Subject: Urine-collecting feed stalls for a dairy site

We equip cattle barns and need an automatic walk-through feeding stall, built as a pair, for a customer with 50 cows. While a cow eats concentrate, the stall must touch her to trigger urination, catch the urine before it meets dung, and pump it away. This cuts ammonia in the barn. After this site we expect to take 50 pairs a year.

The pair may take up 2.3 m in width, 4.3 m in length and 3.8 m in height, with every gate in any position. The slatted floor allows 800 kg. A cow needs 600 mm of free width at hip height and 1.55 m of headroom. The collector must work at any height from 0.95 to 1.15 m and hold one urination, 2 kg.

Each stall sees 250 visits a day for ten years, in wet, ammonia-laden air. Cows are rough. The shut exit must hold a shove of 3 kN, the collector 370 N down on its front edge, and the feed trough 500 N. If air or current fails, the cow must be able to push her way out, and nothing overhead may come down. A person at either outer side must be able to stop both stalls. One person with one tool must be able to clean the collector to its bottom.

The site has a concrete floor, compressed air at 6.5 bar in 12 mm tube, 230 V, and a 400 V, 16 A five-pole IEC 60309 socket above each stall. Urine leaves in 25 mm pipe. Concentrate comes from above.

This is mid-priced farm equipment: cost matters, but so do ten years of service. We assume the usual stall builder's shop, with machining, welding, sheet and tube work, and outside foundries, plastics and rubber moulders, coaters and electronics suppliers.

# The design

**What the cows and the barn ask**

Ten years at 250 visits a day is 250 × 365 × 10 = 0.91 million cycles per stall, so moving joints get replaceable bushes. The heaviest single load is the 3 kN shove on the exit. The awkward one is 370 N on the collector, because it hangs on long arms.

**Getting the cow in, emptied and out**

1. **The collector rides on a rear gate that lifts.** The gate turns 45° about a cross axis 1833 mm up, and the next cow walks in under it. A side-hinged gate loses: with a collector housing 0.67 m deep behind it, it would sweep more than 0.8 m round its post, into the neighbour's entry at a 900 mm pitch.

2. **Air moves everything that touches a cow.** An air cylinder yields when she moves, and its pressure limits its force. An electric spindle is stiff and would need force sensing. The barn already has 6.5 bar.

3. **Two cylinders of 63 bore and 400 stroke lift the rear gate.** I allow 90 kg at 1.1 m: 90 × 9.81 × 1.1 = 970 N m. Pulling, each gives 1822 N. At the shut end the arm is 0.468 m, so the pair gives 1705 N m; at the open end the arm is 0.50 m. A pilot-operated check valve in each rod-side port locks the air, so the gate stays put if a tube comes off. Shut, it rests on the rear hoop.

4. **The exit has two leaves, worked by one disc through two links.** A single leaf would put 3 kN on a lever of about 0.66 m. Here each leaf sees 1500 N × 323 mm = 484 N m. Shut, the links stop 3° short of centre. The shove then puts 5.8 kN in each link, but on a 5.2 mm arm that is only 60 N m at the disc.
   - A 63 bore cylinder pushes 2026 N on 44.5 mm, which is 90 N m. A 50 bore would give 57 N m and lose.
   - Links past centre would lock without any cylinder force, but would trap the cow when the air fails. Short of centre, she can push the leaves open if the joints run freely enough.

**Reaching and stroking her**

5. **The arms hang from a stainless trestle on the gate.** An upper arm of 360 mm swings from 10° to 60° below level and carries the bowl's hinge from 914 to 1171 mm above the floor. Two couplers drive a lower arm, and a rear rod from it sets the bowl's tilt. A rung of 30 × 30 × 2 box ties the front and rear uprights on each side, because the arms pull them apart.

6. **The height cylinder is 80 bore with 50 stroke.** It gives 3267 N on 57.6 mm at the top (188 N m) and on 46.7 mm at the bottom (153 N m). For bowl, arms and urine I allow 15 kg: 15 × 9.81 × 0.355 m = 52 N m. That is with the gate shut. With it raised, the folded bowl hangs further out and I estimate 140 N m, still under the 188. The trapped air holds the height, and a larger piston makes a stiffer air spring. If the lifting tube tore, the arms would sink, so a pilot-operated check valve sits in that port. A 3/2 valve of its own opens it for lowering and vents its pilot at rest. A transducer reports the height.

7. **One 40 bore cylinder both strokes and stows.** At 3 bar it presses the bowl on the cow with an estimated 17 N. It is too weak to hold the bowl once the gate is raised, so a cam on the head link then bears on the upper arm. The bowl also swings 4° to each side by itself.

**Catching urine, not dung**

8. **The bowl is a double-walled HDPE moulding.** Its basin is 400 × 300 mm and 200 deep. At 100 bowls a year rotational moulding suits: it forms the hollow wall in one piece, and an injection tool would not pay. It asks for an even 3 mm wall and rounded edges. A polypropylene mesh keeps dung out, and its middle lifts out after one screw.

9. **The urine goes up and out by suction.** A dip tube ends 5 mm above the bowl's floor. A 12 × 18 hose runs inside the left carrier tube, whose bore is 21 mm, through the hood and along the gate's duct to a peristaltic pump on the crossbar. That pump passes small solids and runs dry without harm.

**Materials against slurry**

10. **Fences, posts and gates are hot-dip galvanised S235 tube,** from 26.9 to 48.3 mm. The gate's sides are S355, because cows back into their legs. The arms and trough are 304 stainless. The swing pin is duplex stainless 1.4462, which yields at 450 MPa: the 370 N on the bowl put about 255 MPa into it, and 304 yields at 210. The moulded covers are HDPE. Ammonia cracks stressed brass, so the model's brass check valves and sensors must become stainless.

**Making it at 50 pairs a year**
- Tube: sawn, notched or bent, with vent holes for the zinc.
- Plate: laser-cut and folded; no press tools.
- Linkage pins: turned from bright bar, with a tapped hole for a retaining screw.
- Gate bush seats: bored after welding and masked from the zinc.
- Mouldings: bowls, hoods, fairings, cylinder covers, feed guards and the controller holder.
- Bought: ISO 15552 cylinders, valves, pumps, feeders, sensors, enclosures, pipe clamps and plain bearings.

**Wires and tubes**
- Air passes a regulator and a soft-start dump valve to a 12 mm main, with 8 mm branches.
- One 24 V, 10 A unit feeds both control boards (2 A each), the feeding controller (2.1 A) and the dump valve (0.1 A): 6.2 A.
- Gate leads run in the duct. The exit cylinder's tubes run inside a stand pipe, out of reach.

**Order of assembly and service**
1. Stand and anchor the hoops; bolt on fences and exits.
2. Clamp in posts and crossbar, hang the rear gates, then fit braces and mats.
3. Fit gate cylinders, pumps and control boxes.
4. Build each motion unit on the bench and bolt it to its gate with four bolts.
5. Add covers, baskets, feeders and controller; lay the last hoses and leads.

For service, the covers unscrew, and the linkage pins draw out along their axes, except the swing pin and the exit's pins, which are welded in.

**Check against the brief**
- Width 2.3 m: met, 2.05 m over the controller and the stop station.
- Length 4.3 m: met, 3.84 m with the rear gate's sweep and the exit open.
- Height 3.8 m: met, about 3.4 m at the hose loop with the gate up.
- Mass 800 kg: to be weighed. The first budget is 600 kg; adding up the pieces gives about 690 kg.
- Free width 600 mm: met, 664 mm at the exit. Lower down, the trough leaves 484 mm for her legs.
- Headroom 1.55 m: met, 1.73 m under the front arch.
- Collector height: the hinge covers 914 to 1171 mm. Near the top the cam keeps the bowl about 0.3 m further back, so its reach to the cow there is to be tested; if it falls short, the cam must be reshaped. Holding 2 kg: met, about 0.68 × 0.09 m² × 0.2 m = 12 L level, and an estimated 7 L with the nose 25° down.
- 3 kN shove: missed on the drive if its joints have no friction; the leaf bars are to be tested. On a rigid mounting the cylinder holds 1.5 times the need, but each degree that the disc yields adds about 20 N m. I estimate that it holds with a little friction in the joints, and falls just short with none.
- 370 N on the bowl: missed at the rear rod, open at the swing pin's weld. With the bowl at its forward limit, the rod takes up to about 710 N on a 142 mm bend: 710 × 142 / 464 + 6 = 223 MPa of 210, so it needs a thicker wall. The 20 mm swing pin sees up to about 200 N m / 785 mm³ = 255 MPa of 450. Its weld and the 304 web behind it take the same 200 N m and are still to be checked.
- 500 N on the trough, ten years' duty, and whether the stroking makes a cow urinate: to be tested.
- Failure of air or current: the rear gate and the arms stay up on air that their check valves lock in, even if a tube tears. How long the seals hold it is to be measured; if the gate sinks, it needs a latch. The cow's way out is to be tested; I estimate it works up to a joint friction of 0.33.
- Stop from either side: met, one station on each outer brace, 1655 mm up; either drops the relay that feeds both stalls.
- Cleaning with one tool: met, a hex key frees the mesh's one M5 screw, and a hand reaches the floor, 200 mm down, through an opening 190 mm wide.
- Site connections: met, 12 mm air tube, 230 V at the power unit, a 16 A five-pole plug per pump, 25 mm urine pipe, feeder inlets on top.
- Price: not costed.

Weak spots I don't accept: the rear gate has no safety edge and no guard where it meets the hoop. A pressure switch reports an obstacle instead, at an estimated 300 N at most at the gate's legs; at the hoop, nearer the pivot, that is 300 × 1.30 / 0.67 = 580 N. The exit's disc drive has no cover but the apron under its disc.

One is open: an estimated 10 to 40 mL of urine stays in the bowl and gives off ammonia. A lower dip tube or a rinse must remove it, unless the buyer, still to be asked, allows it.

To be done next. The model below has none of the changes yet, and all five hold up its release:
1. Put pressure-sensitive edges on the rear hoop and under the gate, which send it up again at a touch while it sinks; measure the force that remains. The shut gate now lies on the hoop, so it needs another rest that leaves room for the edge.
2. Cover the exit's disc and links, the links from below too. The cover must clear their sweep, the cylinder and the stand pipe.
3. Give the exit an 80 bore cylinder: 3267 N × 44.5 mm = 145 N m. Extended, it is 497 - 462 = 35 mm longer, so its anchor moves out to the neighbour's head plate; both head plates, the stand pipe, the pins and the closing force must be worked out again.
4. Check the swing pin's weld and web.
5. Thicken the rear rod's wall, and order the check valves and sensors in stainless steel.

design.py (build123d, millimetres) builds the pieces and their assembly, and ends with product, the parts list, where each made piece names the folder of its shop programs. Its other words: bodies: what moves as one, the first standing still; joins: how the copies of a body hold; joints: a tree, each at 0 in the pose drawn; stops: copies that meet at the end of a range; loops: pins that close a linkage; springs: their two ends; cables: drawn only; order: each copy with the way it comes from, and how far; show: about six seconds of the product at work; stands: false if it is held, hung or bolted down; mounted: what a wall, door or bench holds; set: formed after fitting; carries: the load of its use; yearly: how many are made in a year; spec: the ratings, loads, sizes and flows of such a product; drives: what moves each axis; tools: tool points with their payload. Part 1 of 5:

FILE: design.py
"""Cow toilet: two walk-through feeding stalls whose rear gates carry a bowl that strokes the cow and catches her urine.

x runs across the stalls from the middle fence, y forward from the gate posts, z up from the floor.
Points of the side plane are complex numbers, y + z j.
"""

import cmath
import math
from collections import defaultdict, namedtuple
from contextlib import contextmanager
from functools import cache

from build123d import *


Bore = namedtuple("Bore", "at along d depth kind", defaults=["drill"])  # kind: drill, ream or tap
Window = namedtuple("Window", "at up x w h r depth")  # a routed opening
Pipe = namedtuple("Pipe", "d wall")
AirCylinder = namedtuple("AirCylinder", "bore square length stroke rod boss rear_eye stand_out nut rod_eye pins eye_widths")
O, X, Y, Z = Vector(), Vector(1, 0, 0), Vector(0, 1, 0), Vector(0, 0, 1)
ON_BASE = (Align.CENTER, Align.CENTER, Align.MIN)
BOTH = (-1, 1)


def turn(degrees):
    return cmath.rect(1, math.radians(degrees))


def heading(point):
    return math.degrees(cmath.phase(point))


def spot(point, x=0):
    return Vector(x, point.real, point.imag)


def meet(a, from_a, b, from_b, side):
    """The joint of two links that turn about a and b."""
    span = abs(b - a)
    return a + (b - a) / span * from_a * turn(side * math.degrees(math.acos((from_a**2 + span**2 - from_b**2) / (2 * from_a * span))))


def through(at, along, d, span, kind="drill"):
    """A hole of that length, centred on a point."""
    along = Vector(along).normalized()
    return Bore(Vector(at) - along * span / 2, along, d, span, kind)


def notch(at, along, pipe):
    """The saddle in a tube's end that sits on this pipe."""
    return through(at, along, math.ceil(2 * pipe.d) / 2, 100)


def vent(at, along, pipe):
    """A galvanising hole in one wall of the pipe whose axis passes through at"""
    return Bore(Vector(at) + Vector(along).normalized() * (pipe.d / 2 + 1), -Vector(along), VENT, 9)


def barrel_end(size):
    return size.rear_eye + size.length + size.stroke


def extended(size):
    """An air cylinder, between its pins."""
    return barrel_end(size) + size.stand_out + size.nut + size.rod_eye + size.stroke


# Pipes and holes
POST, GATE_PIPE, RAIL, BAR, THIN = Pipe(48.3, 3.2), Pipe(48.3, 2.6), Pipe(42.4, 2.6), Pipe(33.7, 2.6), Pipe(26.9, 2.3)
VENT, WELD_GAP, SADDLE, FLUSH_SADDLE = 10, 0.2, 12, 17  # a notched tube ends SADDLE from the other's axis
PIN_PLAY, ZINC_ROOM = 0.3, 0.2  # on the diameter of a laser-cut hole, and of a galvanised one
CLEAR = {4: 4.5, 5: 5.5, 6: 6.6, 8: 9, 10: 11, 12: 13.5}
GROMMET = dict(bore=14, d=18, length=11, flange=24, flange_t=2)  # where a lead or a tube enters a pipe
WALL, BLEND = 3, 1  # of all rotational mouldings
RIVET_NUT_D, RIVET_NUT_LENGTH, RIVET_NUT_THREAD = 7, 15, (4, 13)  # M5, closed at the end, for screws in their walls; it is 19 long before it is set, and has 23 of room or more

# Fences
PITCH = 900
FENCES, STALLS = (-PITCH, 0, PITCH), (-PITCH / 2, PITCH / 2)
LOW_RAIL, TOP_RAIL, FENCE_R, RAIL_START = 555, 1464, 90, 26
RAILS = (LOW_RAIL, TOP_RAIL)
FENCE_REAR, FENCE_FRONT, BAR_PITCH = -1245, 850, 205
REAR_BARS = [-BAR_PITCH * k for k in range(1, 6)]
FRONT_BARS = [220 + BAR_PITCH * k for k in range(3)]
TIES, TIE_HOLE_PITCH = (702, 1317), 70
END_TIE = REAR_BARS[-1] - FENCE_REAR
LUG, LUG_T = 42, 5
MAT_Y, MAT_Z, MAT_T, MAT_R = (-1224, -830), (590, 1430), 8, 35
MAT_BOLTS = [(y, z) for y in (FENCE_REAR + END_TIE / 2 - TIE_HOLE_PITCH, REAR_BARS[-1] + BAR_PITCH / 2 + TIE_HOLE_PITCH) for z in TIES]
FENCE_DRAINS = (744, 1276)
HIP_Z, HIP_STEP, HIP_OUT, HIP_OVERHANG = 1137, 65, 90, 25
HIP_SPAN, NECK_Z = REAR_BARS[2] - FENCE_REAR, 1020
CLAMP_T, CLAMP_GAP, CLAMP_BOLT, CLAMP_SOCKET = 3, 1.5, 26, 42  # bolt and socket are measured from the clamped pipe's face
PINNED_CLAMPS = ((POST, POST), (RAIL, RAIL))  # a bolt through the clamped pipe keeps these from turning
CROSS_BOLT, CROSS_REACH = 62, 95

# Hoops, posts and braces
REAR_HOOP, FRONT_HOOP, HOOP_R = -717, 665, 150
HOOP_LEG = PITCH / 2 - RAIL.d / 2 - POST.d / 2
FOOT, FOOT_T, ANCHOR_HOLE, ANCHOR_PITCH = (84, 160), 8, 14, 116
CROSSBAR_Z, CROSSBAR_HALF, POST_LOW = 2370, 985, 505
POST_TOP = CROSSBAR_Z - POST.d / 2 - CLAMP_T
STRAP_T, STRAP_W, STRAP_END = 2.5, 40, 20
BRACE_TOP, BRACE_END, BRACE_SLEEVE = -62 + 2240j, 22, Pipe(18, 2.5)  # the bolts clamp through sleeves
SWIVEL_W, SWIVEL_T, SWIVEL_BOLT, SWIVEL_STEP, SWIVEL_EAR = 44, 4, 40, (55, 66), 100  # the clamp at the brace's foot, from the rail's axis
BRACE_LOW = complex(math.ceil(REAR_BARS[-1] + (BAR.d + SWIVEL_W) / 2), TOP_RAIL + SWIVEL_EAR)  # its clamp bears against the last bar
U_BOLT_LEG = 29.3
# Each outer brace carries a stop station beside the rear gate. Its leads run up inside the brace, between two holes that are measured from the top bolt
STOP_BOX, STOP_BUTTON_Y, STOP_PLATE_T, STOP_LEADS = (72, 110, 50), 20, 5, (120, 990)

# Rear gate
GATE_Z, GATE_HALF, GATE_R, GATE_LEG, GATE_LEG_LOW, GATE_CROSS, GATE_RANGE = 1833, 315, 150, -1353, 951, -1041, 45
GATE_TOP = GATE_Z + GATE_PIPE.d / 2
HOOP_TOP = GATE_Z - (GATE_PIPE.d + POST.d) / 2  # the shut gate lies on the rear hoop
PIVOT_PLATE, PIVOT_PLATE_T, PIVOT_BOLT_Z = (110, 130), 8, 42
STUB_D, STUB_REACH, STUB_CHAMFER = 35, 120, 1
PIVOT = complex(-POST.d / 2 - PIVOT_PLATE_T - STUB_D / 2, GATE_Z)
GATE_BUSH = dict(bore=35.4, d=44, length=55, flange=48, flange_t=5)  # knurled, in a bored seat
PIVOT_HALF = PITCH / 2 - PIVOT_PLATE[0] / 2 - 0.5 - GATE_BUSH["flange_t"]
UNIT_BOLTS, LEG_BOLT_Z, LEG_DRAIN_Z, DUCT_BOLTS = (-1167, -915), 1086, 993, (-240, -800)
DUCT_Y, DUCT_HALF, DUCT_H, DUCT_T = (-925, -15), 70, 40, 2
SENSORS, SENSOR_X, SENSOR_D = (-150, -400, -860), 44, 18  # optical, spine, tail
RAM_X, RAM_TOP, RAM_END = 215, -62 + 2355j, -1002 + 1862j
CLEVIS_T, CLEVIS_W, CLEVIS_H, CLEVIS_U_BOLT = 5, 90, 92, 32
LEG_SOCKET = (44, 185)  # bored for the basket's legs

# Basket
BASKET_Z, BASKET_R, KEEL_TOP, NOSE_Z, KEEL_SLOPE = 1468, 90, 1130, 945, 37
BASKET_PLAN = [(GATE_HALF, GATE_LEG), (148, -2020)]
BASKET_BARS, NOSE_BAR_X, SLOPE_BAR_X, KEEL_CROSS = (-1535, -1700, -1865), 70, 58, -1525
NOSE = BASKET_PLAN[-1][1]

# Pivots of the motion unit: flanged plain bushes on stainless pins, which pass both cheeks and have a screw in each end
PIN_D, PIN_THREAD, PIN_TAPPED, EDGE, FLOAT, INTERFERENCE = 14, 8, 16, 0.5, 0.5, 0.04
BUSH = dict(bore=14.1, d=16, length=8, flange=22, flange_t=1)
HEAD_BUSH = dict(bore=20.1, d=23, length=11.5, flange=30, flange_t=1.5)
WRIST_BUSH = dict(bore=12.1, d=14, length=12, flange=20, flange_t=1)
HUB, HEAD_HUB, HUB_SEAT = Pipe(25, 5), Pipe(32, 5), 12
LUG_PLATE, WASHER_T = 6, 2
SLEEVE = Pipe(PIN_D, 2.5)

# Trestle
BASE_T, BASE_HALF, BASE_Y, BASE_FRONT, BASE_NOTCH = 5, 345, (-1190, -892), -935, (150, 285, -1052)
BASE_TOP = GATE_TOP + BASE_T
UPRIGHT, UPRIGHT_WALL, UPRIGHT_GAP, UPRIGHT_TOP = (30, 40), 3, 184, 2445
UPRIGHT_X, UPRIGHT_OUT = (UPRIGHT_GAP + UPRIGHT[0]) / 2, UPRIGHT_GAP / 2 + UPRIGHT[0]
SILL, SILL_WALL, SILL_Y, SILL_HALF, SILL_HOLE_X = 30, 2, -1172, 200, 153
RUNG_Z = 2280  # a rung of the sill's section ties each front upright to the rear one, which the arms pull apart
CAP_T, CAP_SCREW_Z, GUSSET_T = 3, UPRIGHT_TOP - 17, 4
STAND_HALF, RIB_H = 30, 70  # a rib carries the main cylinder's thrust to the front uprights
VALVE_PLATE_Z, VALVE_PLATE_T, VALVE_Z, VALVE_COVER = (2090, 2350), 5, 2230, (190, 62, 170)
DIN_SCREW_X, VALVE_COVER_T, ISLAND_PILOT = 78, 1.5, 13.5

# Linkage
UPPER_ROOT, LOWER_ROOT, MAIN_FOOT, MAIN_LEVER = -975 + 2400j, -1086 + 2098j, -1020 + 2016j, -55 + 22j
UPPER_TIP, UPPER_CRANK, UPPER_TIE = -360 + 0j, -115 + 0j, -311 + 41j
UPPER_X, ARM_T, TIE_PIPE, LIFT_RANGE = 49, 5, Pipe(18, 3), (10, 60)  # the upper arm's angle below level
LOWER_ARM, KNEE, LOWER_X, WRIST_X, LOWER_BENDS, LINK_HALF = 340, 148, 68.5, 21.5, (228, 303), 18
COUPLER, COUPLER_X, COUPLER_KINK = 347, 75, 268 - 22j
SLEEVE_END, BOSS_D = COUPLER_X + BUSH["length"] - BUSH["flange_t"] + FLOAT, 20
HEAD_LINK_X, HEAD_LINK_T, HEAD_LINK_WEB, WEB_T, HEAD_LINK_Z = 38.5, 4, 121, 8, (-68, 14)
FOLD_LUG, SWING_RANGE = 34 - 36j, (26, 76)  # the carrier's angle against the upper arm
CAM_R, CAM_REACH = 8, 60
FOLD_LIMIT, FOLD_STOP = -127, (12, 30)  # the fold cylinder's heading in the head link where its cap meets two pegs of this size
SWING_DROP, PEG_DROP, PEG_D, SIDE_SWING = 50, 5, 16, 4
SWING_WELD = 6  # the leg of the fillet weld all round the swing pin
PEG_HOLE = round(PEG_D + 4 * (SWING_DROP - PEG_DROP) * math.sin(math.radians(SIDE_SWING / 2)), 1)
HEAD_BACK, HEAD_T, HEAD_HUB_LENGTH = 150, 3, 38
HEAD_OUTLINE = [(45, 36, 40), (122, -18, 15), (122, -74, 4), (92, -74, 3), (78, -56, 8), (28, -78, 30)]
HEAD_HOLES = [(22, 0), (106, -52)]  # the outer ones are for plug welds on the carrier's tubes
CARRIER, CARRIER_R = Pipe(25, 2), 50
CARRIER_X, BOWL_BUFFER = 130, 3  # the moulding has 2.5 on each side to shrink in, and a rubber washer of this thickness to swell against
CARRIER_PATH = [(106, -HEAD_BACK, -20), (106, -HEAD_BACK, -125), (140, -HEAD_BACK, -578), (CARRIER_X, 182, -1000), (CARRIER_X, 211, -1148)]
BOWL_HINGE, CHEEK_T = 186 - 1160j, 3
YOKE_T, YOKE_GAP, YOKE_WEB, YOKE_W = 3, 34, 24, 30
YOKE_PIN = 2 * (YOKE_WEB + YOKE_T)
ROD, ROD_R, ROD_LENGTH, ROD_KNEE, ROD_LOW = Pipe(20, 2), 50, 897, -148 - 228j, 50 - 765j
ROD_WAY = ROD_KNEE / abs(ROD_KNEE)
ROD_END_WAY = (ROD_LOW + ROD_LENGTH * 1j) / abs(ROD_LOW + ROD_LENGTH * 1j)
BALL_D, BALL_W, BALL_SHANK, PLUG = 22, 18, 30, (16, 24)
SPRING_D, SPRING_WIRE, SPRING_COILS, SPRING_FREE, HOOK, SPRING_TAB_T = 16, 1.2, 60, 93, 10, 3
ROD_UP = (ROD_KNEE - ROD_LOW) / abs(ROD_KNEE - ROD_LOW)
SPRING_TAB = ROD_LOW + ROD_UP * (75 + 24j)

# Bowl: the basin measures 400 x 300 at the mesh, and is 200 deep under it
BASIN_Y, BASIN_HALF, BASIN_DEPTH, RIM_Z, BOWL_SKIN = (-225, 175), 150, 200, 22, 16
BASIN_CORNER, BASIN_SHOULDER, BASIN_NOSE, KEEL_Y = 84, 64, 60, -50
LEDGE_Z, LEDGE, NOSE_LEDGE, BELLY_Z, RIM_R = -24, 12, 20, -14, 7
FLANK, FLANK_X, FLANK_DEPTH = [(-140, -52, 25), (105, -52, 25), (105, -300), (-100, -300)], 62, 4  # the sunk panel in each side
HEEL, HEEL_Y = [(48, -300), (48, -120, 60), (28, -45, 18)], -130  # and that in the rear
HOOP_T, HOOP_Z, HOOP_END, HOOP_SCREW_Y = 3, (-22, 10), -28, (-122, -72)
PAD_H, PAD_Y, PAD_TOP, PAD_R = 10, (-130, -64), 3, 4  # the hoop is screwed to a pad on each side, which gives the rivet nuts their room
HOOP_HALF, HOOP_REAR = BASIN_HALF - PAD_H, BASIN_Y[0] + PAD_H
BALL_AT, SPRING_EYE, TONGUE_T = -110 - 3j, complex(BASIN_Y[0] + 16, 32), 4
HOOP_BAR_Y, HOOP_BAR_T, HOOP_BAR_LAP = -137, 4, -2  # it is halved with the tongue, and takes the rod's force to the hoop's screws in shear
MESH_T, MESH_SLOT, MESH_PITCH, MESH_SCREW_Y, SUMP = 2, (40, 5), (50, 16), BASIN_Y[1] - 9, (-121, 20)
MESH_HALF, MESH_REAR, MESH_LAP, BOWL_DRAIN = 105, -60, 10, 10  # the part that lifts out between the hinges, and the double wall's drain
# The suction hose is pushed onto a dip tube, whose mouth stands over the floor's lowest place at work
DIP_TUBE, DIP_R, DIP_Y, DIP_GAP, HOSE_GRIP = Pipe(12, 1), 24, -30, 5, 25
DIP_PATH = [(-114, 0, -70), (-100, DIP_Y, -140), (0, DIP_Y, -179), (0, DIP_Y, LEDGE_Z - BASIN_DEPTH + DIP_GAP)]
DIP_INLET, DIP_WAY = Vector(DIP_PATH[0]), (Vector(DIP_PATH[1]) - Vector(DIP_PATH[0])).normalized()
DIP_STAY_T, DIP_STAY_X = 3, (-131, -113)
DIP_STAY_Y = (DIP_Y - DIP_TUBE.d / 2 - DIP_STAY_T, DIP_Y - DIP_TUBE.d / 2)

# Covers
FAIRING_X, FAIRING_R = (UPRIGHT_OUT, 172), 8
FAIRING_SIDE = [(-1067, 1932), (-1067, 2590), (-1188, 2590), (-1240, 2350), (-1230, 2062), (-1166, 1932)]
FAIRING_FACETS = [((172, -1116, 2560), (172, -1116, 2100), (138, -1240, 2350)), ((172, -1067, 2550), (172, -1188, 2550), (152, -1067, 2590))]  # the louvred face, and the shoulder
CHEEK = [(-1130, 2075), (-1218, 2170), (-1216, 2066), (-1170, 1970)]  # the sunk panel under the louvres
WING_FRONT = [(154, 1930), (359, 1870), (359, 1908), (172, 2088), (154, 2088)]
WING_FACETS = [((172, -1095, 2080), (359, -1168, 1895), (158, -1160, 1925)), ((154, -992, 2088), (359, -962, 1908), (359, -962, 1870)), ((215, -1115, 2040), (215, -1030, 2047), (359, -1180, 1890))]
LOUVRES, LOUVRE_WIDTHS, LOUVRE_EDGE, LOUVRE_SLOPE, LOUVRE_RIB, LOUVRE_DEPTH = (2165, 2228, 2280, 2342, 2418, 2505), (88, 17), 12, 0.57, 10, 4
LED_Y, LED_Z, LED_W, LED_T, LED_R, LED_PEG, FAIRING_SCREWS = -1096, (2185, 2495), 22, 7, 2, 15, (2215, 2400)
HOOD_HALF, HOOD_Y, HOOD_Z, HOOD_R, HOOD_CROWN, HOOD_CHAMFER = 152, (-1065, -878), (1925, 2594), 14, (-1025, (-950, 2560), 2495), (36, 26)
BROW_HALF, BROW_Z, BROW_RISE, BROW_R = 162, (2494, 2388), 10, 8  # the top overhangs the side panels; its lower edge at the rear and the front
BRIDGE_HALF = UPRIGHT_OUT - 2
BRIDGE = [(-1196, 2518), (-1040, 2518), (-1040, 2578), (-1183, 2578)]
HOOD_OPENING, HOSE_PORT = (128, 2495), (-95, 2550)
TRIM = 16  # what is routed off a moulding to open it
PANEL, PANEL_T, PANEL_SCREWS = [(-1050, 2178, 3), (-912, 2062, 3), (-912, 2405, 3), (-1050, 2484, 3)], 1, (2165, 2365)
COVER_HALF, COVER_Y, COVER_LOW, COVER_R, COVER_SCREWS, COVER_SCREW_Z = 53, (26, 602), -48, 10, (47, 538), -22
COVER_PANEL_DEPTH = 2.5
COVER_BRACKET = COVER_HALF - WALL - 0.2
COVER_TOP = [(COVER_Y[1], 42), (350, 80), (105, 90), (COVER_Y[0] - TRIM, 48)]

# Air cylinders to ISO 15552. length, boss, rear_eye and stand_out are its L8, B, FL and WH; rod_eye is CE of the ISO 8139 rod end, behind its lock nut.
# pins and eye_widths are those of the rear eye and of the rod end.
GATE_CYLINDER = AirCylinder(63, 75, 121, 400, 20, 45, 32, 37, 8, 64, (16, 16), (21, 21))
MAIN_CYLINDER = AirCylinder(80, 95, 128, 50, 25, 45, 36, 46, 10, 77, (16, 20), (21, 25))
FOLD_CYLINDER = AirCylinder(40, 54, 105, 40, 16, 35, 25, 30, 7, 50, (12, 12), (28, 16))
FRONT_CYLINDER = GATE_CYLINDER._replace(stroke=100)  # it takes the same seal kit
EYE_GAP, FOOT_GAP, FOLD_GAP = (width + 2 * FLOAT for width in (*MAIN_CYLINDER.eye_widths, FOLD_CYLINDER.eye_widths[0]))
EYE_PIN_D, FOOT_PIN_D, FOLD_PIN_D = *MAIN_CYLINDER.pins, FOLD_CYLINDER.pins[0]
PORT_THREAD, CHECK_VALVE = (16.66, 1.337, 9), (22, 44, 30)  # G3/8; diameter, height, and height of the inlet
CYLINDER_CAP, AIR = 30, 0.65  # N/mm2

# Front gate
ARCH_Y, ARCH_TOP, ARCH_R, TIE_BAR = 1195, 1750, 120, (50, 6)
TIE_BAR_X = HOOP_LEG - POST.d / 2
ARCH_LEG = TIE_BAR_X - TIE_BAR[1] - RAIL.d / 2
TIE_BAR_Y = (FRONT_HOOP - 17, ARCH_Y + 17)  # its round ends stay behind the legs
# The leaves hinge in front of the arch's legs, and open outward. Shut, they leave 25 between them for a finger.
LEAF_X, LEAF_Y, LEAF_W, LEAF_Z, LEAF_R, LEAF_BARS, LEAF_SHUT, LEAF_RANGE = ARCH_LEG, 1245, 348, (290, 1700), 80, (541, 1440), 22, 67.5
LEAF_UPRIGHTS = (68, 214)
HINGE_PIPE = Pipe(42.4, 4)  # a cow's shove of 3 kN twists each with 485 N m
LEAF_BUSH = dict(bore=20.4, d=35, length=20, flange=42, flange_t=3)  # knurled, in a bored seat
LEAF_PIN_D, LEAF_PIN, LEAF_LUG_Z, LEAF_HEADROOM, KICK_PLATE_T = 20, 35, 236, 5, 2  # the headroom takes up the error of the welded arch
# The head plate is screwed on over the leaves; its ends are cranked up over their levers
HEAD_SEAT, HEAD_SEAT_X, HEAD_BOLTS = (40, (ARCH_Y - 20, 1285)), 150, (1235, 1268)
HEAD_PLATE_T, HEAD_PLATE_Z, HEAD_PLATE_RAMP, HEAD_PLATE_RISE = 8, ARCH_TOP + RAIL.d / 2 + LUG_PLATE, (245, 285), 34
HEAD_PLATE_HALF, HEAD_PLATE_Y, APRON_R = 437, (1197, 1315), 125  # its round apron shields the disc from below
HEAD_RIB_HALF, HEAD_RIB_Y, HEAD_RIB_H, HEAD_RIB_END_H = 400, 1302, 35, 15  # stitch-welded under the front edge, it keeps the cylinder's thrust from bowing the plate
HEAD_PLATE_TOP, HEAD_PLATE_END = HEAD_PLATE_Z + HEAD_PLATE_T, HEAD_PLATE_Z + HEAD_PLATE_RISE
LEAF_POST = (LEAF_LUG_Z + LUG_PLATE + FLOAT + LEAF_BUSH["flange_t"], HEAD_PLATE_END - LEAF_HEADROOM - LEAF_BUSH["flange_t"])
STAND_PIPE_AT, STAND_PIPE_TOP, FRONT_VALVE_X, LEAD_HOLE_RISE = (215, 1290), 2420, -60, 60  # the valve stands on top, out of reach
# One cylinder turns a plain disc, which works both leaves by two links, and the ends of its stroke are the gate's stops. Shut, the links lie just short of centre:
# the cylinder holds a shove of 3 kN, and without air a cow can push her way out. The rod end's thread sets that place, with the leaves pressed outward
LEAF_LEVER, TOGGLE_R, TOGGLE_T, TOGGLE_CRANK, TOGGLE_SHORT, TOGGLE_DRIVE, TOGGLE_HUB, LINK_W, LINK_T = 100, 98, 8, 80, 3, 64, 40, 38, 10
LEAF_CRANK = complex(LEAF_X, LEAF_Y) + LEAF_LEVER * turn(LEAF_RANGE / 2 - 90)  # of the right leaf, shut; points of the plan are x + y j
TOGGLE, FRONT_ANCHOR = LEAF_CRANK.imag * 1j, 415 + 1215j
LINK = abs(LEAF_CRANK - TOGGLE - TOGGLE_CRANK * turn(-TOGGLE_SHORT))
DRIVE_SHUT, DRIVE_OPEN = (meet(TOGGLE, TOGGLE_DRIVE, FRONT_ANCHOR, extended(FRONT_CYLINDER) - stroke, 1) - TOGGLE for stroke in (0, FRONT_CYLINDER.stroke))
TOGGLE_RANGE, TOGGLE_DRIVE_AT = math.floor(10 * heading(DRIVE_SHUT / DRIVE_OPEN)) / 10, DRIVE_SHUT * turn(TOGGLE_SHORT)
TOGGLE_HUB_Z = HEAD_PLATE_TOP + FLOAT + LEAF_BUSH["flange_t"]
TOGGLE_Z, FRONT_CYLINDER_Z = TOGGLE_HUB_Z + 2, HEAD_PLATE_END + HEAD_PLATE_T + FRONT_CYLINDER.square / 2 + 2

# Feeder, measured from the fence
DROP_PIPE, DROP_Y, DROP_Z, DROP_BOLTS = Pipe(114.3, 2), 975, (545, 2050), 62
DROP_BRACKET_T, DROP_BRACKET_RISE, DROP_STRAP_Z = 4, 34, 1290
TROUGH_Y, TROUGH_T, TROUGH_EDGE = (740, 1065), 2, 528
LIP_FOOT, LIP_LENGTH, LIP_SLOPE = 260 + 320j, 95, 55  # points of the trough's section are x + z j
LIP = LIP_FOOT + LIP_LENGTH * turn(LIP_SLOPE)
TROUGH_FLOOR = [(-DROP_PIPE.d / 2 - TROUGH_T / 2, 620), (-DROP_PIPE.d / 2 - TROUGH_T / 2, 495), (215, LIP_FOOT.imag), (LIP_FOOT.real, LIP_FOOT.imag), (LIP.real, LIP.imag)]
# A tube is welded over every edge that the cow passes. Its axis lies outside the sheet and above its edge, and the sheet's corners are relieved under its bends.
TROUGH_RIM, TROUGH_RIM_R, TROUGH_RIM_OUT, TROUGH_RIM_RISE, TROUGH_RIM_END = CARRIER, 50, 11, 6, 94 + 515j
CORNER_RELIEF = [(0, -7), (13, -7), (40, 0)]  # from the corner, and below the edge
TROUGH_BOLTS, TROUGH_SHELF, TROUGH_FLANGE_LOW = (775, DROP_Y + DROP_BOLTS), 26, 490  # a bracket ties both sides to the pipe and the tie bar
TROUGH_STAY = [(TROUGH_Y[0] - TROUGH_T, 475), (TROUGH_Y[0] - TROUGH_T, 545, 5), (700, 575, 10), (520, 575, 10), (480, 520, 10), (540, 462, 10), (700, 462, 10)]
GUARD, GUARD_Y = [(100, 480), (235, 395), (262, 440), (150, 590), (100, 600)], (TROUGH_Y[0], 830)  # it leaves 235 of the trough open for the muzzle
GUARD_SCREWS = [(125, 488), (205, 434)]
LEAD_PIPE, LEAD_PIPE_Z, LEAD_PIPE_ANGLE = Pipe(16, 1.5), (885, 1950), 240  # it keeps the antenna's lead from the cows
FEEDER_LOW, FEEDER_DRUM, FEEDER_R, FEEDER_HALF, FEEDER_WINDOW, FEEDER_SEAM = 2010, (175, 2220), 152, 80, 120, 2290
ANTENNA_Y, ANTENNA_Z, ANTENNA_BOLTS = (700, 872), (630, 900), (700, 850)
MAST_Y, MAST_TOP = 540, 2215
HOLDER_SIDE = [(MAST_Y - 40, 2130), (MAST_Y + 40, 2130), (800, 2345), (800, 2712), (455, 2712), (455, 2335)]
HOLDER_HALF, HOLDER_WEB, HOLDER_POCKET, HOLDER_BOLT_Z = 36, 14, [(495, 2345), (530, 2240), (645, 2240), (768, 2358), (768, 2678), (495, 2678)], 2195
CONTROLLER, POWER_UNIT, HOLDER_BOX_AT = (130, 215, 230), (85, 190, 220), (632, 2523)
GLAND_ROW = range(-35, 78, 28)
WALL_BOX_GLANDS = {  # one for each cable: from the box's back, and along it
    POWER_UNIT: [(42, y) for y in GLAND_ROW] + [(68, y) for y in GLAND_ROW[:2]], CONTROLLER: [(50, y) for y in GLAND_ROW] + [(80, y) for y in GLAND_ROW[2:4]]}

# Pump and boxes on the crossbar
PLATE_T = 6
PUMP_AT, PUMP_FOOT, PUMP_R, MOTOR_AT, MOTOR_R, MOTOR_END = (-390, 2512), 2450, 105, (-50, 2556), 60, -115
PUMP_BRACKET_X, PUMP_U_BOLTS, PUMP_SCREWS, PORT_AT = (-400, -280), (-375, -305), (-384, -354), (-250, 90)
PUMP_BACK, PUMP_EAR, PUMP_EAR_W, PUMP_EAR_Z = 45, (-458, 2572), 44, (2404, 2436)  # an ear of the bracket holds the head's back
TEE_AT = (PORT_AT[0] + 5, PORT_AT[1], PUMP_AT[1] - 60)
BOX_PLATE, BOX_U_BOLTS = ((-100, 162), (2322, 2700)), (-55, 115)
CONTROL_BOX, CONTROL_AT = (200, 250, 110), (42, 2565)
PUMP_BOX, PUMP_BOX_AT = (120, 200, 135), (28, 2568)
PLUG_AT = (105, 75, 2750)  # it hangs in the barn's socket
BOX_WALL, BOX_BACK, BOX_LID, BOX_SCREW_INSET = 3, 4, 22, 16
CONTROL_GLANDS = [(x, 28) for x in range(-68, 69, 34)] + [(x, 62) for x in range(-75, 76, 30)]  # across the box, and above its back
PUMP_GLANDS = [(-36, 45), (0, 45), (36, 45), (-18, 85)]  # motor, control, supply, earth
EARTH_AT, BOND_AT, TOOTH_WASHER_T = (-20, 2425), (-78, 2660), 0.6
BOARD, BOARD_T, BOARD_HOLES, BOARD_BOSS, BOARD_RIBS = (170, 130), 1.6, (158, 118), 8, (-41, -4, 36)
REGULATOR_AT, GATE_VALVE_AT = (-68, 2520), (128, 2530)
AIR_MAIN_Y, AIR_MAIN_Z, AIR_BRANCHES = -22, 2740, (150, 200, 330)  # to the gate valve, the valve island and the front valve
PUSH_IN, TUBE_STOP = 24, 8  # a fitting's mouth and its tube's end, from its middle
VALVE_BODY, VALVE_MOUTH, VALVE_PORTS, GATE_VALVE_HALF, PILOT_PORT = 25, 38, (-42, 0, 42), 24, (16, -30)
REGULATOR_FOOT, AIR_INLET, AIR_OUTLET, DUMP_VALVE = 5, (-31, 22, 46), (0, 80, 46), (34, 44, 40)  # the dump valve is screwed into the outlet

POSES = ((59.5, 12.5), (18, 9.5))


# Shapes that many pieces share

def belt(*wheels):
    """The outline of a belt round circles (x, y, r), counter-clockwise; a negative r is an inside corner."""
    runs = []
    for (ax, ay, ar), (bx, by, br) in zip(wheels, wheels[1:] + wheels[:1]):
        a, b = complex(ax, ay), complex(bx, by)
        out = (b - a) / abs(b - a) * turn(-math.degrees(math.acos((ar - br) / abs(b - a))))
        runs.append([Vector(p.real, p.imag) for p in (a + ar * out, b + br * out)])
    with BuildSketch() as sketch:
        with BuildLine():
            for (start, end), (after, _) in zip(runs, runs[1:] + runs[:1]):
                Line(start, end)
                if (after - end).length > 1e-6:
                    TangentArc(end, after, tangent=end - start)
        make_face()
    return sketch.sketch


def rounded(*corners):
    """A polygon of corners (x, y) or (x, y, radius)."""
    points = [complex(*c[:2]) for c in corners]
    if sum((a.conjugate() * b).imag for a, b in zip(points, points[1:] + points[:1])) < 0:
        return rounded(*corners[::-1])
    wheels = []
    for k, corner in enumerate(corners):
        come, go = points[k] - points[k - 1], points[(k + 1) % len(points)] - points[k]
        angle = heading(go / come)
        radius = math.copysign(corner[2], angle) if len(corner) > 2 else 0
        centre = points[k] + come / abs(come) * turn(90 + angle / 2) * radius / math.cos(math.radians(angle / 2))
        wheels.append((centre.real, centre.imag, radius))
    return belt(*wheels)


def oblong(xs, ys, radius=0):
    return rounded((xs[0], ys[0], radius), (xs[1], ys[0], radius), (xs[1], ys[1], radius), (xs[0], ys[1], radius))


def mirrored(half):
    """The corners of an outline that is symmetric about x = 0, from its right half."""
    return [*half, *((-x, *rest) for x, *rest in half[::-1])]


def folds(line, thickness, radius):
    """The section of a folded sheet, from the corners of its middle line and the inside radius."""
    points, sides = [complex(*p) for p in line], ([], [])
    for k, point in enumerate(points):
        come, go = (points[max(k, 1)] - points[max(k, 1) - 1]), (points[min(k + 1, len(points) - 1)] - points[min(k, len(points) - 2)])
        angle = heading(go / come)
        left = come / abs(come) * turn(90 + angle / 2) * thickness / 2 / math.cos(math.radians(angle / 2))
        for side, way in zip(sides, BOTH):
            p = point + way * left
            side.append((p.real, p.imag, 0 if abs(angle) < 1e-6 else radius + thickness * (way * angle < 0)))
    return rounded(*sides[0], *sides[1][::-1])


def wheel(point, radius):
    return point.real, point.imag, radius


def prism(sketch, axis, start, end, mode=Mode.ADD):
    """Extrudes a sketch along an axis; its coordinates are y, z along X; x, z along Y; x, y along Z."""
    plane, way = {"X": (Plane.YZ, X), "Y": (Plane.XZ, Y), "Z": (Plane.XY, Z)}[axis]
    return extrude(Pos(way * start) * (plane * sketch), end - start, dir=way, mode=mode)


def round_bar(d, start, end, mode=Mode.ADD):
    start, end = Vector(start), Vector(end)
    with Locations(Plane(start, z_dir=end - start)):
        Cylinder(d / 2, (end - start).length, align=ON_BASE, mode=mode)


def block(xs, ys, zs, mode=Mode.ADD):
    with Locations((min(xs), min(ys), min(zs))):
        Box(abs(xs[1] - xs[0]), abs(ys[1] - ys[0]), abs(zs[1] - zs[0]), align=Align.MIN, mode=mode)


def bore(holes):
    for hole in holes:
        round_bar(hole.d, hole.at, Vector(hole.at) + Vector(hole.along).normalized() * hole.depth, Mode.SUBTRACT)


def rout(windows):
    for w in windows:
        extrude(Plane(w.at, x_dir=w.x, z_dir=w.up) * oblong((-w.w / 2, w.w / 2), (-w.h / 2, w.h / 2), w.r), w.depth, dir=-w.up, mode=Mode.SUBTRACT)


def straight_tube(pipe, start, end, holes=(), axis=Z):
    with BuildPart() as tube:
        with BuildSketch(Plane(axis * start, z_dir=axis)):
            Circle(pipe.d / 2)
            Circle(pipe.d / 2 - pipe.wall, mode=Mode.SUBTRACT)
        extrude(amount=end - start)
        bore(holes)
    return tube.part


def bent_tube(pipe, path, radius, holes=()):
    with BuildPart() as tube:
        with BuildLine() as centre:
            FilletPolyline(*path, radius=radius)
        for run in centre.edges():
            with BuildSketch(Plane(run @ 0, z_dir=run % 0)):
                Circle(pipe.d / 2)
                Circle(pipe.d / 2 - pipe.wall, mode=Mode.SUBTRACT)
            sweep(path=run)
        bore(holes)
    return tube.part


def box_tube(size, wall, start, end, axis, holes=()):
    with BuildPart() as tube:
        prism(oblong((-size[0] / 2, size[0] / 2), (-size[1] / 2, size[1] / 2), wall + 1), axis, start, end)
        prism(oblong((wall - size[0] / 2, size[0] / 2 - wall), (wall - size[1] / 2, size[1] / 2 - wall), 1), axis, start, end, Mode.SUBTRACT)
        bore(holes)
    return tube.part


def flat_plate(outline, axis, start, end, holes=()):
    with BuildPart() as plate:
        prism(outline, axis, start, end)
        bore(holes)
    return plate.part


def bush_seats(start, end, bush, axis=Z):
    return [Bore(axis * at, axis * way, bush["d"], bush["length"]) for at, way in ((start, 1), (end, -1))]


def flanged_bush(bore, d, length, flange, flange_t):
    """For a seat of diameter d. Its shoulder lies on z = 0, and the body points down."""
    d += INTERFERENCE
    with BuildPart() as bush:
        with BuildSketch(Plane.XZ):
            Polygon((bore / 2, flange_t - length), (d / 2 - EDGE, flange_t - length), (d / 2, flange_t - length + EDGE), (d / 2, 0), (flange / 2, 0), (flange / 2, flange_t), (bore / 2, flange_t), align=None)
        revolve()
    return bush.part


def facet(points, inside):
    """The plane through three points, facing away from a point inside."""
    a, b, c = map(Vector, points)
    normal = (b - a).cross(c - a)
    return Plane(a, z_dir=normal * math.copysign(1, normal.dot(a - Vector(inside))))


def moulded(outline, axis, span, radius, inset, facets=()):
    """A prism less its facets, with all edges rounded; inset gives the room inside a wall of that thickness."""
    with BuildSketch() as shrunk:
        add(outline)
        offset(amount=-radius, kind=Kind.INTERSECTION)
    with BuildPart() as body:
        prism(shrunk.sketch, axis, span[0] + radius, span[1] - radius)
        inside = body.part.center()
        for points in facets:
            split(bisect_by=facet(points, inside).offset(-radius), keep=Keep.BOTTOM)
        offset(amount=radius - inset, kind=Kind.ARC)
    return body.part


def hollow(skin, holes=(), windows=()):
    """A rotational moulding: the skin less the skin one wall further in, routed and drilled."""
    with BuildPart() as moulding:
        add(skin(0))
        add(skin(WALL), mode=Mode.SUBTRACT)
        rout(windows)
        bore(holes)
    return moulding.part


# Fences, hoops and posts

def fence_path(end):
    start = math.copysign(RAIL_START, end)
    return [(0, start, TOP_RAIL), (0, end, TOP_RAIL), (0, end, LOW_RAIL), (0, start, LOW_RAIL)]


def fence_holes(end, bars, hoop):
    bolts = [through((0, y, z), X, CLEAR[10], 60) for y in (math.copysign(CROSS_BOLT, end), hoop) for z in RAILS]
    return bolts + [vent((0, y, z), way, RAIL) for y in bars for z, way in zip(RAILS, (Z, -Z))]


REAR_FENCE_HOLES = fence_holes(FENCE_REAR, REAR_BARS, REAR_HOOP) + [vent((0, FENCE_REAR, z), way, RAIL) for heights, way in ((TIES, Y), (FENCE_DRAINS, -Y)) for z in heights]
FRONT_FENCE_HOLES = [
    *fence_holes(FENCE_FRONT, FRONT_BARS, FRONT_HOOP), through((0, MAST_Y, TOP_RAIL), X, CLEAR[10], 60),
    *(through((0, FENCE_FRONT, z), X, CLEAR[d], 60) for heights, d in ((ANTENNA_BOLTS, 8), ([DROP_STRAP_Z], 12)) for z in heights)]
FENCE_BAR = (BAR, LOW_RAIL + SADDLE, TOP_RAIL - SADDLE, [notch((0, 0, z), Y, RAIL) for z in RAILS])


def tie(length, rear_pipe, holes):
    return BAR, SADDLE, length - SADDLE, [notch((0, 0, 0), Z, rear_pipe), notch((0, length, 0), Z, BAR), *holes], Y


def bolt_row(length):
    return [through((0, length / 2 + k * TIE_HOLE_PITCH, 0), X, CLEAR[10], 50) for k in (-1, 0, 1)]


PLAIN_TIE = tie(BAR_PITCH, BAR, [vent((0, y, 0), -Z, BAR) for y in (40, BAR_PITCH - 40)])
FENCE_TIE = tie(BAR_PITCH, BAR, bolt_row(BAR_PITCH))
FENCE_END_TIE = tie(END_TIE, RAIL, bolt_row(END_TIE))


def make_rear_fence():
    return bent_tube(RAIL, fence_path(FENCE_REAR), FENCE_R, REAR_FENCE_HOLES)


def make_front_fence():
    return bent_tube(RAIL, fence_path(FENCE_FRONT), FENCE_R, FRONT_FENCE_HOLES)


def make_fence_bar():
    return straight_tube(*FENCE_BAR)


def make_plain_tie():
    return straight_tube(*PLAIN_TIE)


def make_fence_tie():
    return straight_tube(*FENCE_TIE)


def make_end_tie():
    return straight_tube(*FENCE_END_TIE)


def make_fence_lug():
    outline = rounded((0, 6), (6, 0), (LUG, 0), (LUG, LUG, LUG / 2), (0, LUG))
    return flat_plate(outline, "X", -LUG_T / 2, LUG_T / 2, [through((0, LUG / 2, LUG / 2), X, CLEAR[10], 10)])


def make_mat():
    return flat_plate(oblong(MAT_Y, MAT_Z, MAT_R), "X", -MAT_T / 2, MAT_T / 2, [through((0, y, z), X, CLEAR[10], 20) for y, z in MAT_BOLTS])


HIP_RAIL = (BAR, -HIP_OVERHANG, HIP_SPAN + HIP_OVERHANG, [], Y)
HIP_STUBS = {pipe: (BAR, pipe.d / 2 + CLAMP_T, HIP_OUT - SADDLE, [notch((HIP_OUT, 0, 0), Y, BAR), through((pipe.d / 2 + CLAMP_BOLT, 0, 0), Y, CLEAR[10], 50)], X) for pipe in (RAIL, BAR)}


def make_hip_rail():
    return straight_tube(*HIP_RAIL)


def make_short_hip_stub():
    return straight_tube(*HIP_STUBS[RAIL])


def make_long_hip_stub():
    return straight_tube(*HIP_STUBS[BAR])


def arch_path(half, top):
    return [(-half, 0, FOOT_T), (-half, 0, top), (half, 0, top), (half, 0, FOOT_T)]


HOOP_HOLES = [through((side * HOOP_LEG, 0, z), X, CLEAR[10], 60) for side in BOTH for z in RAILS] + [vent((120, 0, HOOP_TOP), -Z, POST)]


def make_hoop():
    return bent_tube(POST, arch_path(HOOP_LEG, HOOP_TOP), HOOP_R, HOOP_HOLES)


def make_foot():
    """Two holes for M12 floor anchors, and a drain under the leg."""
    holes = [through((0, side * ANCHOR_PITCH / 2, 0), Z, ANCHOR_HOLE, 20) for side in BOTH] + [through((0, 0, 0), Z, 20, 20)]
    return flat_plate(oblong((-FOOT[0] / 2, FOOT[0] / 2), (-FOOT[1] / 2, FOOT[1] / 2), 8), "Z", 0, FOOT_T, holes)


GATE_POST = (POST, POST_LOW, POST_TOP, [through((0, 0, CROSSBAR_Z - POST.d / 2 - CLAMP_BOLT), Y, CLEAR[10], 60), through((0, 0, BRACE_TOP.imag), X, CLEAR[10], 60)])
CROSSBAR_BOLTS = [*FENCES, *(x + side * RAM_X for x in STALLS for side in BOTH)]  # they keep clamps and clevises from turning
CROSSBAR = (POST, -CROSSBAR_HALF, CROSSBAR_HALF, [through((x, 0, 0), Y, CLEAR[10], 60) for x in CROSSBAR_BOLTS], X)
BRACE_LEAD_HOLES = [Bore((side * (RAIL.d / 2 + 1), y, 0), X * -side, GROMMET["d"], 14) for side, y in zip(BOTH, STOP_LEADS)]
BRACE = (RAIL, -BRACE_END, abs(BRACE_LOW - BRACE_TOP) + BRACE_END, [*(through((0, y, 0), X, BRACE_SLEEVE.d, 60) for y in (0, abs(BRACE_LOW - BRACE_TOP))), *BRACE_LEAD_HOLES], Y)
BRACE_SLEEVE_TUBE = (BRACE_SLEEVE, -RAIL.d / 2, RAIL.d / 2)
MAST = (RAIL, TOP_RAIL + RAIL.d / 2 + CLAMP_T, MAST_TOP, [through((0, 0, z), X, CLEAR[10], 60) for z in (TOP_RAIL + RAIL.d / 2 + CLAMP_BOLT, HOLDER_BOLT_Z)])
POST_STRAP_GAP, DROP_STRAP_GAP = (pipe.d + 2 * ZINC_ROOM for pipe in (POST, DROP_PIPE))
POST_STRAP_HOLES = [through((0, 0, 0), X, CLEAR[10], 70)]
STRAP_SPACER = (BRACE_SLEEVE, RAIL.d / 2, DROP_STRAP_GAP / 2)
MAST_SPACER = (Pipe(16, 2.5), RAIL.d / 2, HOLDER_HALF)


def make_post():
    return straight_tube(*GATE_POST)


def make_crossbar():
    return straight_tube(*CROSSBAR)


def make_brace():
    return straight_tube(*BRACE)


def make_brace_sleeve():
    return straight_tube(*BRACE_SLEEVE_TUBE)


STOP_SCREWS = [(0, side * (STOP_BOX[1] / 2 + 8)) for side in BOTH]
STOP_TAPS = [through((x, y, -STOP_PLATE_T / 2), Z, 5, 12, "tap") for x, y in STOP_SCREWS]


def make_stop_plate():
    half = STOP_SCREWS[1][1] + 10
    return flat_plate(oblong((-STOP_BOX[0] / 2, STOP_BOX[0] / 2), (-half, half), 20), "Z", -STOP_PLATE_T, 0, [*STOP_TAPS, through(O, Z, GROMMET["d"], 20)])


def make_mast():
    return straight_tube(*MAST)


def make_mast_spacer():
    return straight_tube(*MAST_SPACER)

def strap(gap, reach, holes=()):
    """A U round a pipe along Z, with its bolt at reach along Y."""
    with BuildPart() as band:
        with BuildSketch():
            Circle(gap / 2 + STRAP_T)
            Rectangle(gap + 2 * STRAP_T, reach + STRAP_END, align=(Align.CENTER, Align.MIN))
            Circle(gap / 2, mode=Mode.SUBTRACT)
            Rectangle(gap, reach + STRAP_END, align=(Align.CENTER, Align.MIN), mode=Mode.SUBTRACT)
        extrude(amount=STRAP_W / 2, both=True)
        prism(rounded((-gap, -STRAP_W / 2), (reach + STRAP_END, -STRAP_W / 2, 12), (reach + STRAP_END, STRAP_W / 2, 12), (-gap, STRAP_W / 2)), "X", -gap, gap, Mode.INTERSECT)
        bore([through((0, reach, 0), X, CLEAR[12], 2 * gap), *holes])
    return band.part


def make_post_strap():
    return strap(POST_STRAP_GAP, -BRACE_TOP.real, POST_STRAP_HOLES)


def make_drop_strap():
    return strap(DROP_STRAP_GAP, DROP_Y - FENCE_FRONT)


def make_strap_spacer():
    return straight_tube(*STRAP_SPACER)


# Rear gate

def make_pivot_plate():
    holes = [through((a * U_BOLT_LEG, 0, b * PIVOT_BOLT_Z), Y, CLEAR[10], 20) for a in BOTH for b in BOTH]
    return flat_plate(oblong((-PIVOT_PLATE[0] / 2, PIVOT_PLATE[0] / 2), (-PIVOT_PLATE[1] / 2, PIVOT_PLATE[1] / 2), 10), "Y", -PIVOT_PLATE_T, 0, holes)


STUB_STARTS = {"end": 10 - PIVOT_PLATE[0] / 2, "middle": -STUB_REACH}


def stub(start):
    with BuildPart() as bar:
        round_bar(STUB_D, (0, 0, start), (0, 0, STUB_REACH))
        chamfer(bar.edges().filter_by(GeomType.CIRCLE), STUB_CHAMFER)
    return bar.part


def make_end_stub():
    return stub(STUB_STARTS["end"])


def make_middle_stub():
    return stub(STUB_STARTS["middle"])


def make_gate_bush():
    return flanged_bush(**GATE_BUSH)


GATE_PATH = [(0, PIVOT.real - SADDLE, GATE_Z), (0, GATE_LEG, GATE_Z), (0, GATE_LEG, GATE_LEG_LOW)]
GATE_HOLES = [
    notch(spot(PIVOT), X, GATE_PIPE), through((0, GATE_LEG, LEG_BOLT_Z), Y, CLEAR[10], 60), through((0, GATE_LEG, LEG_DRAIN_Z), X, VENT, 60),
    *(through((0, y, GATE_Z), Z, CLEAR[10], 60) for y in UNIT_BOLTS), Bore((0, GATE_LEG, GATE_LEG_LOW), Z, *LEG_SOCKET)]
PIVOT_VENTS, PIVOT_SEATS = [vent((x, 0, 0), -Y, GATE_PIPE) for x in (-GATE_HALF, 0, GATE_HALF)], bush_seats(-PIVOT_HALF, PIVOT_HALF, GATE_BUSH, X)
PIVOT_TUBE = (GATE_PIPE, -PIVOT_HALF, PIVOT_HALF, PIVOT_VENTS + PIVOT_SEATS, X)
GATE_CROSS_TUBE = (GATE_PIPE, SADDLE - GATE_HALF, GATE_HALF - SADDLE, [vent((0, 0, 0), Y, GATE_PIPE), *(h for side in BOTH for h in (notch((side * GATE_HALF, 0, 0), Y, GATE_PIPE), vent((side * (GATE_HALF - 45), 0, 0), -Z, GATE_PIPE)))], X)
GATE_SPINE = (GATE_PIPE, GATE_CROSS + SADDLE, PIVOT.real - SADDLE, [*(notch((0, y, 0), X, GATE_PIPE) for y in (GATE_CROSS, PIVOT.real)), *(through((0, y, 0), Z, CLEAR[8], 60) for y in DUCT_BOLTS)], Y)


def make_gate_side():
    return bent_tube(GATE_PIPE, GATE_PATH, GATE_R, GATE_HOLES)


def make_pivot_tube():
    return straight_tube(*PIVOT_TUBE)


def make_gate_cross_tube():
    return straight_tube(*GATE_CROSS_TUBE)


def make_gate_spine():
    return straight_tube(*GATE_SPINE)


def saddled_lug(axis, eye, pipe, hole, radius):
    """A lug that reaches from a pipe at the origin to a pin."""
    eye_at = spot(eye) if axis == "X" else Vector(eye.real, eye.imag)
    along = {"X": X, "Z": Z}[axis]
    return flat_plate(belt((0, 0, pipe.d / 2 - 5), wheel(eye, radius)), axis, 0, LUG_PLATE, [through((0, 0, 0), along, pipe.d + 0.3, 20), through(eye_at, along, hole, 20)])


def make_gate_lug():
    return saddled_lug("X", RAM_END - complex(GATE_CROSS, GATE_Z), GATE_PIPE, EYE_PIN_D + PIN_PLAY + ZINC_ROOM, 18)


def make_clevis_plate():
    """Held on the crossbar, whose axis is the origin, by two U-bolts and a bolt through it."""
    holes = [through((a * CLEVIS_U_BOLT, -POST.d / 2, b * U_BOLT_LEG), Y, CLEAR[10], 20) for a, b in ((0, 0), *((a, b) for a in BOTH for b in BOTH))]
    return flat_plate(oblong((-CLEVIS_W / 2, CLEVIS_W / 2), (-CLEVIS_H / 2, CLEVIS_H / 2), 5), "Y", -POST.d / 2 - CLEVIS_T, -POST.d / 2, holes)


def make_clevis_lug():
    eye, root, half = RAM_TOP - CROSSBAR_Z * 1j, -POST.d / 2 - CLEVIS_T, CLEVIS_H / 2 - 6
    return flat_plate(belt((root, -half, 0), (root, half, 0), wheel(eye, 18)), "X", -LUG_PLATE / 2, LUG_PLATE / 2, [through(spot(eye), X, EYE_PIN_D + PIN_PLAY + ZINC_ROOM, 20)])


def make_duct():
    side, floor = DUCT_HALF - DUCT_T / 2, DUCT_T / 2
    with BuildPart() as duct:
        prism(folds([(-side, DUCT_H), (-side, floor), (side, floor), (side, DUCT_H)], DUCT_T, DUCT_T), "Y", *DUCT_Y)
        bore([through((0, y, 0), Z, CLEAR[8], 10) for y in DUCT_BOLTS] + [through((SENSOR_X, y, 0), Z, SENSOR_D + 0.5, 10) for y in SENSORS])
        for y in range(-800, -200, 185):  # slots for cable ties
            prism(oblong((y - 15, y + 15), (22, 28), 2.5), "X", -DUCT_HALF, DUCT_HALF, Mode.SUBTRACT)
    return duct.part


# Basket

def keel_at(x, y):
    return Vector(x, y, NOSE_Z - (y - NOSE) * math.tan(math.radians(KEEL_SLOPE)))


def basket_side(y):
    """Where the right side of the keel passes y, and the way that it runs there."""
    a, b = (keel_at(*corner) for corner in BASKET_PLAN)
    return a + (b - a) * ((y - a.Y) / (b.Y - a.Y)), (b - a).normalized()


def nose_vents(path):
    """Galvanising holes on the outside of the two bends at the nose."""
    before, corner, after = map(Vector, path[len(path) // 2 - 2:][:3])
    come, go = (corner - before).normalized(), (after - corner).normalized()
    out = (come - go).normalized()
    at = corner - out * BASKET_R * (1 / math.cos(math.radians(come.get_angle(go) / 2)) - 1)
    return [vent((side * at.X, at.Y, at.Z), (side * out.X, out.Y, out.Z), RAIL) for side in BOTH]


RAIL_WAY = (Vector(*BASKET_PLAN[1]) - Vector(*BASKET_PLAN[0])).normalized()
RAIL_ROOT = Vector(GATE_HALF, GATE_LEG, BASKET_Z)
BASKET_RAIL_PATH = mirrored([tuple(RAIL_ROOT + RAIL_WAY * (GATE_PIPE.d / 2 + CLAMP_T)), *((x, y, BASKET_Z) for x, y in BASKET_PLAN[1:])])
KEEL_PATH = mirrored([(GATE_HALF, GATE_LEG, KEEL_TOP), *(tuple(keel_at(x, y)) for x, y in BASKET_PLAN)])
BASKET_FEET = mirrored([*(tuple(basket_side(y)[0]) for y in BASKET_BARS), (NOSE_BAR_X, NOSE, NOSE_Z)])
BASKET_RAIL_HOLES = [vent((x, y, BASKET_Z), -Z, RAIL) for x, y, _ in BASKET_FEET] + nose_vents(BASKET_RAIL_PATH) + [
    through(at, along, CLEAR[10], 60) for at, along in zip(mirrored([tuple(RAIL_ROOT + RAIL_WAY * (GATE_PIPE.d / 2 + CLAMP_BOLT))]), mirrored([tuple(RAIL_WAY.cross(Z))]))]
KEEL_HOLES = [through((side * GATE_HALF, GATE_LEG, LEG_BOLT_Z), Y, CLEAR[10], 60) for side in BOTH] + nose_vents(KEEL_PATH)


def basket_bar(y):
    """A bar whose origin is on the keel's axis, with the rail running along Y."""
    foot, way = (Vector(0, NOSE, NOSE_Z), Y) if y == NOSE else basket_side(y)
    height, slope = BASKET_Z - foot.Z, Vector(0, math.hypot(way.X, way.Y), way.Z)
    return THIN, 14, height - 14, [notch((0, 0, 0), slope, RAIL), notch((0, 0, height), Y, RAIL), vent((0, 0, 65), Y, THIN)]


CROSS_AT, CROSS_WAY = basket_side(KEEL_CROSS)
SLOPE_LENGTH = (keel_at(0, KEEL_CROSS) - keel_at(0, NOSE)).length
KEEL_CROSS_BAR = (BAR, FLUSH_SADDLE - CROSS_AT.X, CROSS_AT.X - FLUSH_SADDLE, [
    h for side in BOTH for h in (notch((side * CROSS_AT.X, 0, 0), (side * CROSS_WAY.X, CROSS_WAY.Y, CROSS_WAY.Z), RAIL), vent((side * (CROSS_AT.X - 50), 0, 0), -Z, BAR))], X)
SLOPE_BAR = (THIN, SADDLE, SLOPE_LENGTH - 14, [notch((0, 0, 0), X, BAR), notch((0, SLOPE_LENGTH, 0), X, RAIL), *(vent((0, y, 0), Z, THIN) for y in (45, SLOPE_LENGTH - 45))], Y)


def make_basket_rail():
    return bent_tube(RAIL, BASKET_RAIL_PATH, BASKET_R, BASKET_RAIL_HOLES)


def make_basket_keel():
    return bent_tube(RAIL, KEEL_PATH, BASKET_R, KEEL_HOLES)


def make_long_basket_bar():
    return straight_tube(*basket_bar(BASKET_BARS[0]))


def make_middle_basket_bar():
    return straight_tube(*basket_bar(BASKET_BARS[1]))


def make_short_basket_bar():
    return straight_tube(*basket_bar(BASKET_BARS[2]))


def make_nose_bar():
    return straight_tube(*basket_bar(NOSE))


def make_keel_cross_bar():
    return straight_tube(*KEEL_CROSS_BAR)


def make_slope_bar():
    return straight_tube(*SLOPE_BAR)


# Front gate

ARCH_HOLES = [vent((0, 0, ARCH_TOP), -Z, RAIL)]
LEAF_PATH = [(SADDLE, 0, LEAF_Z[1]), (LEAF_W, 0, LEAF_Z[1]), (LEAF_W, 0, LEAF_Z[0]), (SADDLE, 0, LEAF_Z[0])]
LEAF_HOLES = [*(notch((0, 0, z), Z, HINGE_PIPE) for z in LEAF_Z), *(vent((40, 0, z), -Z, BAR) for z in LEAF_Z)]
HINGE_TUBE = (HINGE_PIPE, *LEAF_POST, bush_seats(*LEAF_POST, LEAF_BUSH))
LEAF_CROSS_BAR = (THIN, SADDLE, LEAF_W - SADDLE, [notch(O, Z, HINGE_PIPE), notch((LEAF_W, 0, 0), Z, BAR), *(vent((x, 0, 0), -Z, THIN) for x in (40, LEAF_W - 40))], X)
LEAF_BAR = (THIN, LEAF_BARS[0] + 10, LEAF_BARS[1] - 10, [*(notch((0, 0, z), X, THIN) for z in LEAF_BARS), *(vent((0, 0, z), Y, THIN) for z in (LEAF_BARS[0] + 40, LEAF_BARS[1] - 40))])
SHORT_LEAF_BAR = (THIN, LEAF_BARS[1] + 10, LEAF_Z[1] - SADDLE, [notch((0, 0, LEAF_BARS[1]), X, THIN), notch((0, 0, LEAF_Z[1]), X, BAR), *(vent((0, 0, z), Y, THIN) for z in (LEAF_BARS[1] + 40, LEAF_Z[1] - 45))])
LEAF_EYE = complex(LEAF_X - ARCH_LEG, LEAF_Y - ARCH_Y)


def make_arch():
    return bent_tube(RAIL, arch_path(ARCH_LEG, ARCH_TOP), ARCH_R, ARCH_HOLES)


def make_tie_bar():
    holes = [through((0, FRONT_HOOP, 0), X, CLEAR[10], 20), *(through((0, y, 0), X, CLEAR[8], 20) for y in (DROP_Y - DROP_BOLTS, *TROUGH_BOLTS))]
    return flat_plate(oblong(TIE_BAR_Y, (-TIE_BAR[0] / 2, TIE_BAR[0] / 2), TIE_BAR[0] / 2 - 1), "X", -TIE_BAR[1] / 2, TIE_BAR[1] / 2, holes)


def plan(point, z=0):
    return Vector(point.real, point.imag, z)


def pin_hole(point):
    """For a pin of the front gate, which is welded in."""
    return through(plan(point), Z, LEAF_PIN_D + WELD_GAP, 100)


def make_head_seat():
    width, ys = HEAD_SEAT
    return flat_plate(oblong((-width / 2, width / 2), ys, 6), "Z", -LUG_PLATE, 0, [through((0, y, 0), Z, CLEAR[8], 20) for y in HEAD_BOLTS])


def head_plate_section():
    (low, high), middle = HEAD_PLATE_RAMP, HEAD_PLATE_T / 2
    return folds(mirrored([(HEAD_PLATE_HALF + 10, middle + HEAD_PLATE_RISE), (high, middle + HEAD_PLATE_RISE), (low, middle)]), HEAD_PLATE_T, 1.5 * HEAD_PLATE_T)


def make_head_plate():
    (rear, front), half = HEAD_PLATE_Y, HEAD_PLATE_HALF
    outline = belt(wheel(TOGGLE, APRON_R), *mirrored([(APRON_R + 45, rear - 40, -40), (half - 12, rear + 12, 12), (half - 25, front - 25, 25)]))
    with BuildPart() as plate:
        prism(head_plate_section(), "Y", TOGGLE.imag - APRON_R - 10, front + 10)
        prism(outline, "Z", -10, 60, Mode.INTERSECT)
        bore([pin_hole(point) for point in (TOGGLE, FRONT_ANCHOR, *(complex(side * LEAF_X, LEAF_Y) for side in BOTH))])
        bore([through((side * HEAD_SEAT_X, y, 0), Z, CLEAR[8], 20) for side in BOTH for y in HEAD_BOLTS])
        bore([through(STAND_PIPE_AT, Z, 20, 20)])
    return plate.part


def make_head_rib():
    """Its top edge follows the head plate's underside."""
    (low, high), half, middle = HEAD_PLATE_RAMP, HEAD_RIB_HALF, HEAD_PLATE_T / 2
    outline = mirrored([(low, -HEAD_RIB_H, 40), (half, HEAD_PLATE_RISE - HEAD_RIB_END_H, 10), (half, middle + HEAD_PLATE_RISE), (high, middle + HEAD_PLATE_RISE), (low, middle)])
    with BuildPart() as rib:
        prism(rounded(*outline), "Y", 0, LUG_PLATE)
        prism(head_plate_section(), "Y", 0, LUG_PLATE, Mode.SUBTRACT)
    return rib.part


STAND_PIPE_PORTS = [(out * BAR.d / 2 + Z * (FRONT_CYLINDER_Z + rise), out) for out, rise in ((X, 0), (-X, 0), (-Y, LEAD_HOLE_RISE))]
STAND_PIPE = (BAR, HEAD_PLATE_TOP, STAND_PIPE_TOP, [Bore(at + out, -out, GROMMET["d"], 14) for at, out in STAND_PIPE_PORTS])


def make_stand_pipe():
    """The front cylinder's tubes and lead come down inside it."""
    return straight_tube(*STAND_PIPE)


VALVE_SCREWS = [(0, -22), (0, 22)]
SHELF_TAPS = [through((FRONT_VALVE_X + x, y, PLATE_T / 2), Z, 5, 12, "tap") for x, y in VALVE_SCREWS]
